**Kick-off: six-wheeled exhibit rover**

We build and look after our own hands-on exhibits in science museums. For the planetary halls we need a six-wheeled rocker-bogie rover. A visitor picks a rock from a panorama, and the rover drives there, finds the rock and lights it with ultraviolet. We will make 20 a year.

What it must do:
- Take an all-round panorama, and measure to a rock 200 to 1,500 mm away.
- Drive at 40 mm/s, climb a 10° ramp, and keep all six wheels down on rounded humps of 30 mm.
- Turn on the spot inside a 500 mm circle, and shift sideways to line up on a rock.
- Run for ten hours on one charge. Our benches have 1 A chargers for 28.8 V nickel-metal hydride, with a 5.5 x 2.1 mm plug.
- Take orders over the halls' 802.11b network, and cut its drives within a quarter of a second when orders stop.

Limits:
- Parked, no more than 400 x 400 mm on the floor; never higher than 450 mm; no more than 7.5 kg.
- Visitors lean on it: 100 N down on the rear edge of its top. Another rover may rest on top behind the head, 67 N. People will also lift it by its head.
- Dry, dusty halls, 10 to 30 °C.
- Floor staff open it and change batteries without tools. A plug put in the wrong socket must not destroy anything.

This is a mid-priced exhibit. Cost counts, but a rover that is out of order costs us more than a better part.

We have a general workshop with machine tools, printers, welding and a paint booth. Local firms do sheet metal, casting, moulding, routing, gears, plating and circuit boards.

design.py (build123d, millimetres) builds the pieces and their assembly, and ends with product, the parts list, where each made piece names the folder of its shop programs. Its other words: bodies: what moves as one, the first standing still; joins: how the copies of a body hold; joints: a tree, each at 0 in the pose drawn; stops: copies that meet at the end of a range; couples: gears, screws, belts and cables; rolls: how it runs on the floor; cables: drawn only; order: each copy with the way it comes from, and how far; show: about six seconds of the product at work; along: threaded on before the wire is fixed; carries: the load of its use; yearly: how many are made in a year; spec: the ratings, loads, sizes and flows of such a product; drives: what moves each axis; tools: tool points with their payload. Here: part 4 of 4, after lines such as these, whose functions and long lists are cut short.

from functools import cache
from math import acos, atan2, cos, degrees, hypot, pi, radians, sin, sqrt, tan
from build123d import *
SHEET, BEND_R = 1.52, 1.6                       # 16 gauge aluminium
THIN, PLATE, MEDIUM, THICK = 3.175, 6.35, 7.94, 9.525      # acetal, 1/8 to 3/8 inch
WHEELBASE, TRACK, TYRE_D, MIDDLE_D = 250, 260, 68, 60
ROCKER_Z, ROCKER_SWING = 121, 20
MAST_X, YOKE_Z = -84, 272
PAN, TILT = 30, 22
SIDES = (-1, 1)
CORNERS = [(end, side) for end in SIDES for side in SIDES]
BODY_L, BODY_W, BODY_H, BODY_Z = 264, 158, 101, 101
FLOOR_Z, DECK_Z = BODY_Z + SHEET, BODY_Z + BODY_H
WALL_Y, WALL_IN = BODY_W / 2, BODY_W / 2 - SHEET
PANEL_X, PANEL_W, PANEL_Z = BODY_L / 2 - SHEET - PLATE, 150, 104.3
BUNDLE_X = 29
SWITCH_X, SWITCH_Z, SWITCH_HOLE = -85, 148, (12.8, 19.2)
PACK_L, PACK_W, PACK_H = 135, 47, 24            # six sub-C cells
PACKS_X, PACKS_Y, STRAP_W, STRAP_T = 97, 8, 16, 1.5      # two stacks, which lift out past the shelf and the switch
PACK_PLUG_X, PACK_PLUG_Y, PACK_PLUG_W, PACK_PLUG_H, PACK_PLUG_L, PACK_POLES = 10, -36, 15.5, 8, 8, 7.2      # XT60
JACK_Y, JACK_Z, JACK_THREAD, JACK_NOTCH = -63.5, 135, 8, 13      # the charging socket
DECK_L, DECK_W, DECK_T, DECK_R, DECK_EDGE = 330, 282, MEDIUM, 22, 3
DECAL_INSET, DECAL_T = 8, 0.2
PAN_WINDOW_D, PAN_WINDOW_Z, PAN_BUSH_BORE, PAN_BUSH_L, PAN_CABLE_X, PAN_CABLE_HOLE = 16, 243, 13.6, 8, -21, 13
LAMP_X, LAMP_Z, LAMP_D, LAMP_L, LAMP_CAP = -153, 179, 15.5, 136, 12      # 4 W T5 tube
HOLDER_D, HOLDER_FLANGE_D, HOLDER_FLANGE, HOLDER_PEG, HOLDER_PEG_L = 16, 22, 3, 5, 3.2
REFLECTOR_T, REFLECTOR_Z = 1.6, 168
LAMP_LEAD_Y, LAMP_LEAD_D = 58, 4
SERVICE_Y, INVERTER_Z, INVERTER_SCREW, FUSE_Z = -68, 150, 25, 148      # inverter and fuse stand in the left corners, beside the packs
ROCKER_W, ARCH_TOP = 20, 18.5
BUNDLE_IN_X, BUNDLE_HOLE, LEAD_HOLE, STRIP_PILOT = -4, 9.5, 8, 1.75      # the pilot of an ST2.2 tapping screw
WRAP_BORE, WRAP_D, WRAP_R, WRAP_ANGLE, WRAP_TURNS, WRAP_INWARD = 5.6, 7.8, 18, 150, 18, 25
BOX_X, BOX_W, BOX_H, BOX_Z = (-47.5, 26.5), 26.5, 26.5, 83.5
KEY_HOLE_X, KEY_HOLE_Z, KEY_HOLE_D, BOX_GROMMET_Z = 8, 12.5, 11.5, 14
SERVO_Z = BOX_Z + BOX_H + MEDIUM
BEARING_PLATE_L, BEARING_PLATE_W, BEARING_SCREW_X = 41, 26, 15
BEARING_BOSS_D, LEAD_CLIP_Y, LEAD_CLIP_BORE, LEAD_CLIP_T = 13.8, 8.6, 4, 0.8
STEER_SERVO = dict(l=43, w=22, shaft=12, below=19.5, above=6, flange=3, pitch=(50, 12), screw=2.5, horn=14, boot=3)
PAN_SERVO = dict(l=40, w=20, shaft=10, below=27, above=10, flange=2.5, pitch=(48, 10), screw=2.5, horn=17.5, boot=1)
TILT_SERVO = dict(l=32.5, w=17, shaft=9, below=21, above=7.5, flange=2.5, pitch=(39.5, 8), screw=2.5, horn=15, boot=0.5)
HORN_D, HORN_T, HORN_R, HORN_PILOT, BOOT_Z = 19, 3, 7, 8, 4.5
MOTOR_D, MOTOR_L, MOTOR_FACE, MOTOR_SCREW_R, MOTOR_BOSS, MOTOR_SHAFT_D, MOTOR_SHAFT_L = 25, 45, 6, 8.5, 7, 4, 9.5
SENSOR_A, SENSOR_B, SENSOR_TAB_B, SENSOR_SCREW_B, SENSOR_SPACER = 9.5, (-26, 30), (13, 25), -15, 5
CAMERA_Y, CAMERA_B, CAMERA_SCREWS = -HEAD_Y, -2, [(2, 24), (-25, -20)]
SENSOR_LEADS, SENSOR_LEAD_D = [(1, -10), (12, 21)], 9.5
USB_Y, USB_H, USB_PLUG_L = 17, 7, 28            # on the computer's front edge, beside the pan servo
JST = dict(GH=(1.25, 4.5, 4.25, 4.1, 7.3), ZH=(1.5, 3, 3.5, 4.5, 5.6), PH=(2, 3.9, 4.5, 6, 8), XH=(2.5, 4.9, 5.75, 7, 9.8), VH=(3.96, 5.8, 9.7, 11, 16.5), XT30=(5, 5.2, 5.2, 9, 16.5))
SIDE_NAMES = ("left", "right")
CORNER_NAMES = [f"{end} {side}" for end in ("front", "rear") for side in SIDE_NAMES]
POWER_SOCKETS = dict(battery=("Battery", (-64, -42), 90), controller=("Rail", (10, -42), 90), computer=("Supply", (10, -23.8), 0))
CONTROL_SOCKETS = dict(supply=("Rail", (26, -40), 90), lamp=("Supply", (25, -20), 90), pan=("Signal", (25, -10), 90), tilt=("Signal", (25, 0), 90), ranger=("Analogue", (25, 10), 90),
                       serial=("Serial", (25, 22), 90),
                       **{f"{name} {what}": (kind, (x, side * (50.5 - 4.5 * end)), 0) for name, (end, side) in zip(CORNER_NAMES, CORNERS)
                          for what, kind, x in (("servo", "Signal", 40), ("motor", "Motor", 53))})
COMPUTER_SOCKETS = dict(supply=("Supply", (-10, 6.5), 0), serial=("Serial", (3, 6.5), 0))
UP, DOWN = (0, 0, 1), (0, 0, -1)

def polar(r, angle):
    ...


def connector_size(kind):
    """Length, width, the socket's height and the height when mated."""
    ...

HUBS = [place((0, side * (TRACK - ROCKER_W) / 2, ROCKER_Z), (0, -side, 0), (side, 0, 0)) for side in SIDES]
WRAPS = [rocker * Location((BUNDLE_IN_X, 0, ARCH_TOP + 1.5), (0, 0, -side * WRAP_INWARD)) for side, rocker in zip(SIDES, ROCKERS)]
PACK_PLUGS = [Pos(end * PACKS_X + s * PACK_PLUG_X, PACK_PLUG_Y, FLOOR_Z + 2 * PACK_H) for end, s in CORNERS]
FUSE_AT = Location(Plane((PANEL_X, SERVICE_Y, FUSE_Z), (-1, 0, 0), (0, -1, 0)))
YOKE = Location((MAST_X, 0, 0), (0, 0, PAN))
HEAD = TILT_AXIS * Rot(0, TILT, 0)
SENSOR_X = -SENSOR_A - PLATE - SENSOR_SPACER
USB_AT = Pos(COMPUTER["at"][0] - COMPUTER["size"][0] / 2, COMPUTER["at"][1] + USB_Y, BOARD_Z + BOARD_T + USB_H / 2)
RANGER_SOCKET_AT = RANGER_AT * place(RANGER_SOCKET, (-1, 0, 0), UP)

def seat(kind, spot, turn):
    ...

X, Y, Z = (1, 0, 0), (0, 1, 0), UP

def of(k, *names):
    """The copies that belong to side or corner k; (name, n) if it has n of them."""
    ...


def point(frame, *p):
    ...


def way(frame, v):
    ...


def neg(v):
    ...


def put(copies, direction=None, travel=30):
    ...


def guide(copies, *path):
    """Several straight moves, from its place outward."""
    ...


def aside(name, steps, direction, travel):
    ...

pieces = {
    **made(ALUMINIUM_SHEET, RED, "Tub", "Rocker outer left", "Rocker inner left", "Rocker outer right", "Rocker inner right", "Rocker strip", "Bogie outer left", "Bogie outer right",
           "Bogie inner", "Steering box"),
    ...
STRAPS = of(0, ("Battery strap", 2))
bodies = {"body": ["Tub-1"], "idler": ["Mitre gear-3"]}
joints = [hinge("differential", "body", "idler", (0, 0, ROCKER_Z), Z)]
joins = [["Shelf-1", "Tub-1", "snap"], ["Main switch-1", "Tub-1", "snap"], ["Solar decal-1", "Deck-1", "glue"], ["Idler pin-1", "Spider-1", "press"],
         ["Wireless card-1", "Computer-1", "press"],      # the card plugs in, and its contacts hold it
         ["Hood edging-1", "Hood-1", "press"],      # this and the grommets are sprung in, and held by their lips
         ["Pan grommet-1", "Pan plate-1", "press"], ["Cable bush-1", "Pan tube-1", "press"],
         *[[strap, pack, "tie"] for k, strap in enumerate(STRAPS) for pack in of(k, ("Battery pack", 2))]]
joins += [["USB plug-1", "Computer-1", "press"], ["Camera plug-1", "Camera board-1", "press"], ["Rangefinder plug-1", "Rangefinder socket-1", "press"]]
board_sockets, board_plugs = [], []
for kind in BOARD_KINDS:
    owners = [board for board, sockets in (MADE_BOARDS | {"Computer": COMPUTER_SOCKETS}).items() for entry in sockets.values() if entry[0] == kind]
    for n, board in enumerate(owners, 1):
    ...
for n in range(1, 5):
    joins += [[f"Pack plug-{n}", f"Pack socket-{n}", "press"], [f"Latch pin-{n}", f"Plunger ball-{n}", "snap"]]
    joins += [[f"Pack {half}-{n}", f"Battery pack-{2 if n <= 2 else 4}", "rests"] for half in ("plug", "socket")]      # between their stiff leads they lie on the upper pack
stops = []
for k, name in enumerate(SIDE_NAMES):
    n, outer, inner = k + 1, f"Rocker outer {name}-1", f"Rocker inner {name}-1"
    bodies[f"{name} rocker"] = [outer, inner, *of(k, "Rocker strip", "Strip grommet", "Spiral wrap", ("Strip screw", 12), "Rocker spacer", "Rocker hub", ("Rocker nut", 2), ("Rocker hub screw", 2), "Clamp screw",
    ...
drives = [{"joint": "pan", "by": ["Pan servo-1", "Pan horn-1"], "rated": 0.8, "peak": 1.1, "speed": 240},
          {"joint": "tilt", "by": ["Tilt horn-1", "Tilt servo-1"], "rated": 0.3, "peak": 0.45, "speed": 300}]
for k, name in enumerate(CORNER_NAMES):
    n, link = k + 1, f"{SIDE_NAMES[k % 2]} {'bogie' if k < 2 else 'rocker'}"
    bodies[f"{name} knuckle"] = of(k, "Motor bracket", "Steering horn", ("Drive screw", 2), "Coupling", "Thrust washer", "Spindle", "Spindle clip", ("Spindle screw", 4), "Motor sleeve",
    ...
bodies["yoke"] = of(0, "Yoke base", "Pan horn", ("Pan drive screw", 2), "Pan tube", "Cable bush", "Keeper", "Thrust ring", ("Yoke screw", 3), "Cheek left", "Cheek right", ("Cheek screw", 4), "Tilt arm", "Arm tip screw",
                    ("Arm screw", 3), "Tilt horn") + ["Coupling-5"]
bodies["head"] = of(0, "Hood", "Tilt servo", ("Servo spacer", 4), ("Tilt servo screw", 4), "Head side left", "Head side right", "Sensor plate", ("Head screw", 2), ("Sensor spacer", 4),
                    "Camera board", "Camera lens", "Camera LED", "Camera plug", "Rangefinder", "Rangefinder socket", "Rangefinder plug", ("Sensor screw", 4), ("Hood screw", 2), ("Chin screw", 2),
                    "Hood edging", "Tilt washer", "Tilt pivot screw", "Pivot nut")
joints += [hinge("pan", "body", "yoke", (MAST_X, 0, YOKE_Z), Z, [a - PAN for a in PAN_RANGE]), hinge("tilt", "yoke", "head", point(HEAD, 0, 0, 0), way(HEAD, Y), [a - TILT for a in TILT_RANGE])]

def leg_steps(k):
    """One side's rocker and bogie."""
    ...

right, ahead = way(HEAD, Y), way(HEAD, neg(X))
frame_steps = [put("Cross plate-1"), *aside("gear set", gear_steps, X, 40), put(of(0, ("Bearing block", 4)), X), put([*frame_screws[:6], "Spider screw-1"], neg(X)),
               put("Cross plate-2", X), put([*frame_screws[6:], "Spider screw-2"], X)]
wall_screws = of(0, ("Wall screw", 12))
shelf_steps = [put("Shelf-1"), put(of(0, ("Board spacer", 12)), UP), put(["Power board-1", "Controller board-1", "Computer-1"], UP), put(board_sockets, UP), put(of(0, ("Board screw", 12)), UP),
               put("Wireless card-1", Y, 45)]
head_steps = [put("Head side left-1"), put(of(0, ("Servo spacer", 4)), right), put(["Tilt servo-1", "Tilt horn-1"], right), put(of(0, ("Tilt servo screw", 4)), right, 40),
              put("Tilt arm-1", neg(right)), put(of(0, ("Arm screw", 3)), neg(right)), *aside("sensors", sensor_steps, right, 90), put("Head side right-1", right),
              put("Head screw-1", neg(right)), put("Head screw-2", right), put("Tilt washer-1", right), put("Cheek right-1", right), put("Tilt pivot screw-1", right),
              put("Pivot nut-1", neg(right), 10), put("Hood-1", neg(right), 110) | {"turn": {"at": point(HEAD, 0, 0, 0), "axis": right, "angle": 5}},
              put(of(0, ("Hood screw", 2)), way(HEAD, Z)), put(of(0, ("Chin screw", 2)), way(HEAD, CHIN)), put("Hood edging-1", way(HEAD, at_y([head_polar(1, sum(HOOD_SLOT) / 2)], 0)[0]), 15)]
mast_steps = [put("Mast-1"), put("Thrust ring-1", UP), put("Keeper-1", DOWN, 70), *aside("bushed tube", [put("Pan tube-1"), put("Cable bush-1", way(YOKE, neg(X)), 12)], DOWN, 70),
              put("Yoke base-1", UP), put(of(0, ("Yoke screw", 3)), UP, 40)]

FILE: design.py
pan_servo_steps = [put(["Pan servo-1", "Pan horn-1"]), put(of(0, ("Pan drive screw", 2)), UP), put("Coupling-5", UP)]
deck_steps = [put("Deck-1"), put("Solar decal-1", UP), put(of(0, ("Deck lug", 4)), DOWN), put(of(0, ("Lug screw", 8)), DOWN, 40), put(of(0, ("Ball plunger", 4), ("Plunger ball", 4)), DOWN),
              *aside("pan bearing", mast_steps, UP, 30), put("Pan plate-1", DOWN), put(of(0, ("Mast screw", 4)), DOWN), put("Pan grommet-1", DOWN, 15),
              *aside("pan drive", pan_servo_steps, DOWN, 40), put(of(0, ("Pan servo screw", 4)), DOWN, 40),
              put("Cheek left-1", neg(right)), put(of(0, ("Cheek screw", 2)), neg(right)), *aside("camera head", head_steps, right, 120),
              put("Arm tip screw-1", neg(right)), put(of(1, ("Cheek screw", 2)), right), {"put": ["Cable tie-3"], "in_place": "tied"}]
order = [put("Tub-1"), *[put(of(k, ("Lamp nut", 2)), (0, -side, 0), 10) for k, side in enumerate(SIDES)],
         *aside("differential", frame_steps, UP, 110), put(wall_screws[:6], neg(Y)), put(wall_screws[6:], Y), put("Main switch-1", neg(Y))]
for k, (side, name) in enumerate(zip(SIDES, SIDE_NAMES)):
    out = (0, side, 0)
    order += [*aside(f"{name} keyed shaft", [put(of(k, "Rocker shaft")), put(of(k, "Gear key"), UP, 10)], out, 90), put(of(k, "Stop arm"), UP, 90), put(of(k, "Stop arm screw"), UP, 90),
              put(of(k, "Wall grommet"), out, 10), *aside(f"{name} leg", leg_steps(k), out, 70), put(of(k, "Rocker washer"), out), put(of(k, "Rocker screw"), out),
              put(of(k, "Clamp screw"), way(HUBS[k], X)), {"put": of(k, "Spiral wrap"), "in_place": "wound"}, {"put": of(k, "Cable tie"), "in_place": "tied"}]
order += [*aside("front end", [put("Front panel-1"), put("Lamp inverter-1", X), put(of(0, ("Inverter screw", 2)), X)], UP, 110),
          *aside("rear end", [put("Rear panel-1"), put("Fuse holder-1", neg(X)), put("Fuse holder screw-1", neg(X))], UP, 110),
          put(of(0, ("Panel screw", 4)), neg(X), 15), put(of(0, ("Panel screw", 10))[4:], X, 15), put("Charging socket-1", X), put("Reflector-1", UP, 45), put(of(0, ("Reflector screw", 2)), neg(X), 40)]
for k, (side, name) in enumerate(zip(SIDES, SIDE_NAMES)):
    order += [*aside(f"{name} lamp end", [put(f"Lamp bracket {name}-1"), put(of(k, "Lamp holder"), (0, -side, 0))], (0, side, 0), 20), put(of(k, ("Lamp bracket screw", 2)), (0, side, 0))]

order += [put(["UV tube-1", "UV tube cap-1", "UV tube cap-2"], neg(X)), *aside("electronics", shelf_steps, UP, 60),
          *[put([f"Battery pack-{n}", f"Battery pack-{n + 2}"], UP, 110) for n in (1, 2)], {"put": STRAPS, "in_place": "tied"},
          put(of(0, ("Pack socket", 4)), UP, 60), *[guide(f"Pack plug-{n}", (0, -PACK_PLUG_L - 1, 0), (0, 0, 60)) for n in range(1, 5)],
          put(board_plugs, UP, 40), guide("USB plug-1", (-10, 0, 0), (0, 0, 40)), *aside("lid", deck_steps, UP, 50),
          *[put(f"Latch pin-{k + 1}", (0, side, 0), 16) for k, (_, side) in enumerate(CORNERS)]]

# ---- Cables
# Rails: four NiMH packs, each on its own plug, in series give 28.8 V, 5 Ah, through a 7.5 A fuse and the main switch (it cuts every drive) to the power board and its 5 A fuse.
# The charging socket lies behind the 7.5 A fuse and ahead of the switch; it takes an outside charger for 24 cells, at 1 A.
# The power board's four converters stop at 24.2 V (1.0 V a cell) and start again at 28.2 V. At their peaks together they draw 3.8 A from the packs:
#   left servo rail, 5 V 5 A: two steering servos (1.5 A each, stalled) and the pan servo (1.8 A), 4.8 A
#   right servo rail, 5 V 5 A: two steering servos, the tilt servo (1 A) and the lamp's inverter (0.9 A), 4.9 A
#   motor rail, 16 V 3 A: one bridge of the controller a side (two gear motors, 0.5 A, 1.4 A stalled; it limits at 1.9 A); no brakes or encoders
#   computer's rail, 5 V 1.5 A: computer, wireless card and camera, 0.7 A
# The first three reach the controller by 10 A contacts. It makes its own 5 V, for itself and the rangefinder, from the 16 V.
# Steering servos: the controller's outputs 1 to 4. Pan and tilt servos: outputs 5 and 6. Their potentiometers are inside them.
# Every servo and gear motor has its own unbroken lead, with a 2 A plug that passes all the holes on its way; those of a leg share its spiral wrap.
# Rangefinder: the controller's analogue input 0, on the only ZH socket, so that it can't change places with a servo.
# Camera: the computer's USB socket. Its lead, the rangefinder's and the tilt servo's coil round the pan tube, and are tied over the pan plate.
# The deck's four leads lie in loops over the front packs, so that it lifts 150 mm before they are unplugged.
# Lamp: the controller's transistor switches its inverter. The controller drops servos and motors after 120 ms without a command.

def headings(route):
    """route: (body, point) or (body, point, direction); a direction left out follows the neighbours."""
    spots = [Vector(stop[1]) for stop in route]
    runs = [(b - a).normalized() for a, b in zip(spots, spots[1:])]
    return [(stop[0], p, (Vector(stop[2]) if len(stop) > 2 else a + b).normalized()) for stop, p, a, b in zip(route, spots, runs[:1] + runs, runs + runs[-1:])]


def cable(d, finish, *route):
    return {"d": d, "finish": finish, "through": [[body, [round(c, 2) for c in p], [round(c, 3) for c in v]] for body, p, v in headings(route)]}


def cores(d, finishes, across, *route, pitch=None):
    """A flat lead of single cores, which start side by side along across."""
    stops, sides = headings(route), [Vector(across)]
    for (*_, a), (*_, b) in zip(stops, stops[1:]):
        sides += [sides[-1] - (a + b) * sides[-1].dot(b) / (1 + a.dot(b))]
    return [cable(d, finish, *[(body, p + side * (pitch or d) * (k - (len(finishes) - 1) / 2), v) for (body, p, v), side in zip(stops, sides)]) for k, finish in enumerate(finishes)]


def on(body, *points):
    return [(body, p) for p in points]


def laid(r, body, *corners):
    """Straight runs from corner to corner, with bends of radius r."""
    spots = [Vector(p) for p in corners]
    runs = [(b - a).normalized() for a, b in zip(spots, spots[1:])]
    bends = [(body, p + v * s * r * tan(radians(a.get_angle(b)) / 2), v) for p, a, b in zip(spots[1:], runs, runs[1:]) for s, v in ((-1, a), (1, b))]
    return [(body, spots[0], runs[0]), *bends, (body, spots[-1], runs[-1])]


def over(entry, z=None, along=0):
    """Where a lead leaves the plug in a socket of the boards."""
    x, y, top = point(seat(*entry), along, 0, connector_size(entry[0])[-1])
    return x, y, z or top


BLACK_LEAD, RED_LEAD, YELLOW_LEAD, WHITE_LEAD = "black rubber", "#c0281e plastic", "#e8b820 plastic", "white plastic"
PAIR, THREE_CORE = (BLACK_LEAD, RED_LEAD), (BLACK_LEAD, RED_LEAD, YELLOW_LEAD)
cables = []
for k, (side, name) in enumerate(zip(SIDES, SIDE_NAMES)):
    rocker = f"{name} rocker"
    mirrored = lambda *points: [(x, side * y, z) for x, y, z in points]
    arch = [(rocker, point(WRAPS[k], WRAP_R - polar(WRAP_R, a)[0], 0, polar(WRAP_R, a)[1]), way(WRAPS[k], (-polar(1, a)[1], 0, -polar(1, a)[0]))) for a in range(WRAP_ANGLE, -1, -50)]
    wall = [("body", (BUNDLE_X, side * y, ROCKER_Z), (0, side, 0)) for y in (WALL_IN - 4, WALL_Y + 3)]
    cables += [cable(WRAP_BORE, BLACK_LEAD, *wall, arch[0])]
    for end in SIDES:
        corner_name = CORNER_NAMES[k + 1 + end]
        link, knuckle = f"{name} {'bogie' if end < 0 else 'rocker'}", f"{corner_name} knuckle"
        corner = lambda *points: [(end * (WHEELBASE / 2 + x), side * (TRACK / 2 + y), z) for x, y, z in points]
        channel = [(-11, 131.5), (-23, 128.5), (-32, 117), (-39, 103), (-49, 94.5), (-60, 94), (-69, 96.5)] if end < 0 else [(3, 131.5), (16, 131.5), (36, 129), (54, 117), (64, 104), (71, 98.5)]
        for what, finishes, lane in (("servo", THREE_CORE, 1), ("motor", PAIR, -1)):
            output, high, bay = CONTROL_SOCKETS[f"{corner_name} {what}"], 189 + 2 * end, 69.5 + 1.5 * end
            x, clip_z = output[1][0], BOX_Z + SHEET + LEAD_CLIP_T + LEAD_CLIP_BORE / 2 + 0.5 * lane
            route = [*laid(5, "body", over(output), over(output, high), *mirrored((x, bay, high), (x, bay, 145), (BUNDLE_X, 58, ROCKER_Z), (BUNDLE_X, 70, ROCKER_Z))), *wall, *arch,
                     (rocker, (BUNDLE_IN_X, side * TRACK / 2, ROCKER_Z + ARCH_TOP - 2), DOWN), *on(rocker, *[(x, side * (TRACK / 2 + lane), z) for x, z in channel]),
                     (link, *corner((BOX_X[0], lane, BOX_Z + BOX_GROMMET_Z)), (end, 0, 0)), *on(link, *corner((-37, 2 + lane, 95), (-27, 6, 90 + lane))),
                     *[(link, *corner((x, y, clip_z)), (end, 0, 0)) for x, y in ((-BEARING_SCREW_X - 3, LEAD_CLIP_Y), (0, LEAD_CLIP_Y + 0.6), (BEARING_SCREW_X + 1, LEAD_CLIP_Y))],
                     *on(link, *corner((22, 3, 89.5 + lane), (18, -3.5, 92.5 + lane), (11.5, -6.5, 94 + lane))), (link, *corner((KEY_HOLE_X + 0.5, -BOX_W / 2, 95.5 + lane)), (0, -side, 0))]
            if what == "motor":
                route += [*on(link, *corner((9, -23, 93), (16, -38, 84), (22, -50, 64))), *on(knuckle, *corner((16, -57, 45), (5, -54, 35.5))),
                          (knuckle, *corner((0, MOTOR_FACE - MOTOR_L - 3, TYRE_D / 2)), (0, side, 0))]
            else:
                boot = SERVO_Z + STEER_SERVO["below"] - BOOT_Z
                route += [*on(link, *corner((10, -19.5, 100), (16, -21.5, 109), (27, -16, 121), (32, -7, 130), (26, -0.5, boot))), (link, *corner((STEER_SERVO["shaft"] + STEER_SERVO["boot"], 0, boot)), (-end, 0, 0))]
            cables += cores(1.1, finishes, X, *route)

in_head = lambda *points: on("head", *[point(HEAD, -a, y, b) for a, y, b in points])
hole_x, hole_z = MAST_X + PAN_CABLE_X, DECK_Z + 5
usb_tail = point(USB_AT, -USB_PLUG_L, 0, 0)
to_controller = lambda name, z: [(-62, -16, z), (-40, CONTROL_SOCKETS[name][1][1], z), over(CONTROL_SOCKETS[name], z), over(CONTROL_SOCKETS[name])]
lid_loop = lambda name, lane, z: laid(4.5, "body", (hole_x + 1.5, lane, hole_z), (hole_x + 1.5, lane, z), (-100, 36, z), (-111, 36, z), (-111, -42, z - 6), (-84, -42, z + 6), *to_controller(name, 188))
for d, finishes, lane, start, to_board in (
        (3, [BLACK_LEAD], 0, in_head((-SENSOR_X - connector_size("Camera")[-1], *SENSOR_LEADS[0]), (SENSOR_A, *SENSOR_LEADS[0]), (4, 4, -8), (-4, 20, -3), (-12, 25, -8), (-18, 21, -15), (-20, 1, -20)),
         laid(9.2, "body", (hole_x - 1.5, 0, hole_z), (hole_x - 1.5, 0, 184), (-98, -56, 182), (-119, -56, 178), (-119, *usb_tail[1:]), usb_tail)),
        (1, THREE_CORE, 1, [("head", point(RANGER_SOCKET_AT, 0, 0, connector_size("Signal")[-1]), ahead),
                            *in_head((39.5, 32, 9), (37.5, 32, 19), (31, 27, 28), (27, 18, 28), (22, 12, 23), (15, *SENSOR_LEADS[1]), (8, *SENSOR_LEADS[1]), (-4, 14, 20), (-12, 24, 10), (-20, 22, -1), (-23, 8, -8))],
         lid_loop("ranger", 1.2, 174)),
        (1, THREE_CORE, -1, in_head((0, -11.8, TILT_SERVO["shaft"] + TILT_SERVO["boot"]), (-0.5, -11.8, 16), (-6, -13, 21), (-14, -22, 18), (-20, -27, 7), (-22, -21, -6)), lid_loop("tilt", -1.2, 170))):
    coil = [("yoke" if i < 10 else "body", point(YOKE, *polar(24, 240 + 45 * i), 240 + 2.6 * lane - i)) for i in range(21)]
    cables += cores(d, finishes, way(HEAD, Y if lane < 0 else Z), *start, *in_head((-29, CAMERA_Y + 3 * lane, -20.5)),
                    *on("yoke", *[point(YOKE, x, y + 3 * lane, z) for x, y, z in ((-1, 0, 288), (3, 0, 276), (3.5, 0, 257))]),
                    *on("yoke", point(YOKE, -4, 1, 245.5 + 2.6 * lane), point(YOKE, -15, -1, 243 + 2.6 * lane), point(YOKE, -20.5, -11, 241.5 + 2.6 * lane)), *coil,
                    ("body", (MAST_X - 19, 12, 217.5 + 2 * lane)), *to_board)
cables += cores(0.8, (RED_LEAD, WHITE_LEAD), way(HEAD, X), *in_head((22, -1, -15), (28, -0.5, -17), (30, -3, -22), (28, -7, -23), (26, -8, -22)))      # the camera's own microphone lead

lead_z = FLOOR_Z + 2 * PACK_H + PACK_PLUG_H / 2
pack_end, socket_end = PACKS_Y - PACK_L / 2, PACK_PLUG_Y + 2 * PACK_PLUG_L
pole = lambda n, sign, y=socket_end: (PACK_PLUGS[n].position.X + sign * PACK_POLES / 2, y, lead_z)      # of the pack n, from the front; plus lies aft
for n, (end, s) in enumerate(CORNERS):
    x, z = end * (PACKS_X + 1.5 * end * s), FLOOR_Z + PACK_H * (1 + s / 2)
    cables += cores(1.8, PAIR, X, *laid(6.5, "body", (x, pack_end, z), (x, pack_end - 9 + 2 * s, z), (x, pack_end - 9 + 2 * s, lead_z + 2), (x, pack_end + 1 + 2 * s, lead_z + 2),
                                        (PACK_PLUGS[n].position.X, -48, lead_z), pole(n, 0, PACK_PLUG_Y - PACK_PLUG_L)))
fuse_in, fuse_out = (point(FUSE_AT, 13, y, -5) for y in (-8, -19))
jack = lambda dz: (PANEL_X + PLATE - 13, JACK_Y, JACK_Z + dz)
blade = lambda dz: (SWITCH_X + 2.4, 14.5 - WALL_Y, SWITCH_Z + dz)
battery = POWER_SOCKETS["battery"]
cables += [
    *[cable(1.8, RED_LEAD, *laid(5.6, "body", pole(n, 1), pole(n, 1, -8), pole(n + 1, -1, -8), pole(n + 1, -1))) for n in (0, 2)],
    cable(1.8, RED_LEAD, *laid(5.6, "body", pole(1, 1), pole(1, 1, -7), (-50, -7, lead_z), (-30, -20, lead_z), (30, -20, lead_z), (50, -7, lead_z), pole(2, -1, -7), pole(2, -1))),
    cable(1.8, RED_LEAD, *laid(5.6, "body", pole(3, 1), pole(3, 1, -12), (121, -12, 163), (121, -50, 163), (97, -54, 163), (97, fuse_in[1], fuse_in[2]), fuse_in)),
    cable(1.8, RED_LEAD, *laid(5.6, "body", fuse_out, (88, *fuse_out[1:]), (76, -60, lead_z), (-60, -60, lead_z), (-72, *blade(3.5)[1:]), blade(3.5))),
    cable(1.8, RED_LEAD, *laid(5.6, "body", fuse_out, (100, *fuse_out[1:]), (100, -72, 156), (100, -72, JACK_Z + 1.8), (110, *jack(1.8)[1:]), jack(1.8))),
    cable(1.8, RED_LEAD, *laid(5.6, "body", blade(-3.5), (-74, *blade(-3.5)[1:]), (-75, -64, 196), over(battery, 196, -2.5), over(battery, along=-2.5))),
    cable(1.8, BLACK_LEAD, *laid(5.6, "body", pole(0, -1), pole(0, -1, -12), (-110, -12, 166), (-76, -26, 166), (-76, -37, 198), over(battery, 198, 2.5), over(battery, along=2.5))),
    cable(1.8, BLACK_LEAD, *laid(5.6, "body", pole(0, -1), pole(0, -1, -3), (-60, -3, lead_z + 2), (-30, -24, lead_z), (40, -24, lead_z), (66, -63.5, 140), (80, *jack(-1.8)[1:]), jack(-1.8))),
    *cores(1, THREE_CORE, X, *laid(4.5, "body", (MAST_X, -PAN_SERVO["shaft"] - PAN_SERVO["boot"], DECK_Z - PLATE - PAN_SERVO["below"] + BOOT_Z), (MAST_X - 6, -56, 173), (-79, -56, 178), (-79, -22, 188),
                                   *to_controller("pan", 188))),
    *cores(1.6, (RED_LEAD, BLACK_LEAD) * 2 + (YELLOW_LEAD, WHITE_LEAD), Y,
           *laid(6, "body", *[over(entry, z) for entry, z in ((POWER_SOCKETS["controller"], None), (POWER_SOCKETS["controller"], 196), (CONTROL_SOCKETS["supply"], 196), (CONTROL_SOCKETS["supply"], None))]),
           pitch=JST["VH"][0]),
    *cores(1.3, PAIR, X, *laid(5, "body", over(POWER_SOCKETS["computer"]), over(POWER_SOCKETS["computer"], 193), over(COMPUTER_SOCKETS["supply"], 193), over(COMPUTER_SOCKETS["supply"]))),
    *cores(1, THREE_CORE, Y, *laid(4.5, "body", over(CONTROL_SOCKETS["serial"]), over(CONTROL_SOCKETS["serial"], 193), over(COMPUTER_SOCKETS["serial"], 193), over(COMPUTER_SOCKETS["serial"]))),
    *cores(1.3, PAIR, Y, *laid(5, "body", over(CONTROL_SOCKETS["lamp"]), over(CONTROL_SOCKETS["lamp"], 189), (0, -20, 189), (-30, -62, 189), (-74, -68, 189), (-76, -70, 164), (22 - PANEL_X, -70, 164))),
]
for up in (-0.7, 0.7):      # the inverter's leads lie flat on the front panel
    start, inside = (8 - PANEL_X, SERVICE_Y + 2 * up, INVERTER_Z + INVERTER_SCREW - 4), 3.2 - PANEL_X
    for s in SIDES:
        cables += [cable(1, WHITE_LEAD, ("body", start, UP), ("body", (inside + 2, SERVICE_Y + 4, LAMP_Z + up - 1)), *on("body", *[(inside, y, LAMP_Z + up + 3) for y in (-50, 48)][:s + 1]),
                         *[("body", (x, s * LAMP_LEAD_Y, LAMP_Z + up), neg(X)) for x in (-PANEL_X - 1, -BODY_L / 2 - REFLECTOR_T)], ("body", (-139.5, s * 64, LAMP_Z + up)),
                         ("body", (LAMP_X + HOLDER_D / 2, s * 72, LAMP_Z + up), (-1, s * 0.5, 0)))]

SPIN = degrees(atan2(WHEELBASE, TRACK))      # the steering angle for turning on the spot
steer = lambda angle: {f"{name} steering": -angle * end * side for name, (end, side) in zip(CORNER_NAMES, CORNERS)}
product = {
    "name": "Personal Exploration Rover",
    "yearly": 20,
    "pieces": pieces,
    "bodies": bodies,
    "joins": joins,
    "joints": joints,
    "stops": stops,
    "couples": [{"follows": "differential", "drive": "left rocker", "ratio": 1, "between": ["Mitre gear-3", "Mitre gear-1"]},
                {"follows": "right rocker", "drive": "differential", "ratio": -1, "between": ["Mitre gear-2", "Mitre gear-3"]}],
    "drives": drives,
    "tools": [{"on": "Camera lens-1", "at": point(HEAD, SENSOR_X - 18, CAMERA_Y, CAMERA_B), "payload_kg": 0}],
    "rolls": {"along": [-1, 0, 0], "wheels": [*[[f"{name} wheel", f"Tyre-{k + 1}"] for k, name in enumerate(CORNER_NAMES)],
                                              *[[f"middle {name} wheel", *of(k, ("Omni roller", 6))] for k, name in enumerate(SIDE_NAMES)]]},
    "cables": cables,
    "order": order,
    "show": [{"move": {"pan": -150, "tilt": -TILT}, "seconds": 0.8}, {"move": {"pan": 90}, "seconds": 1.2}, {"move": {"pan": -PAN, **steer(SPIN)}, "seconds": 0.8},
             {"move": steer(0), "seconds": 0.5}, {"move": {"roll": 220, "tilt": -55}, "seconds": 1.6},
             {"move": {"left rocker": 8, "left bogie": 15, "right bogie": -10}, "seconds": 0.7}, {"move": {"left rocker": 0, "left bogie": 0, "right bogie": 0}, "seconds": 0.5}, {"light": True, "seconds": 0.5}],
    "carries": [{"on": ["Deck-1"], "newtons": 70}],      # another rover stands on it
    "spec": {"size": [DECK_L, 340, None], "grams": 7100, "volts": 28.8, "watts": 8.6, "run_hours": 10,
             "loads": [{"on": "Deck-1", "newtons": 100, "way": DOWN, "at": [DECK_L / 2 - DECAL_INSET, 0, DECK_Z + DECK_T]}]},
}
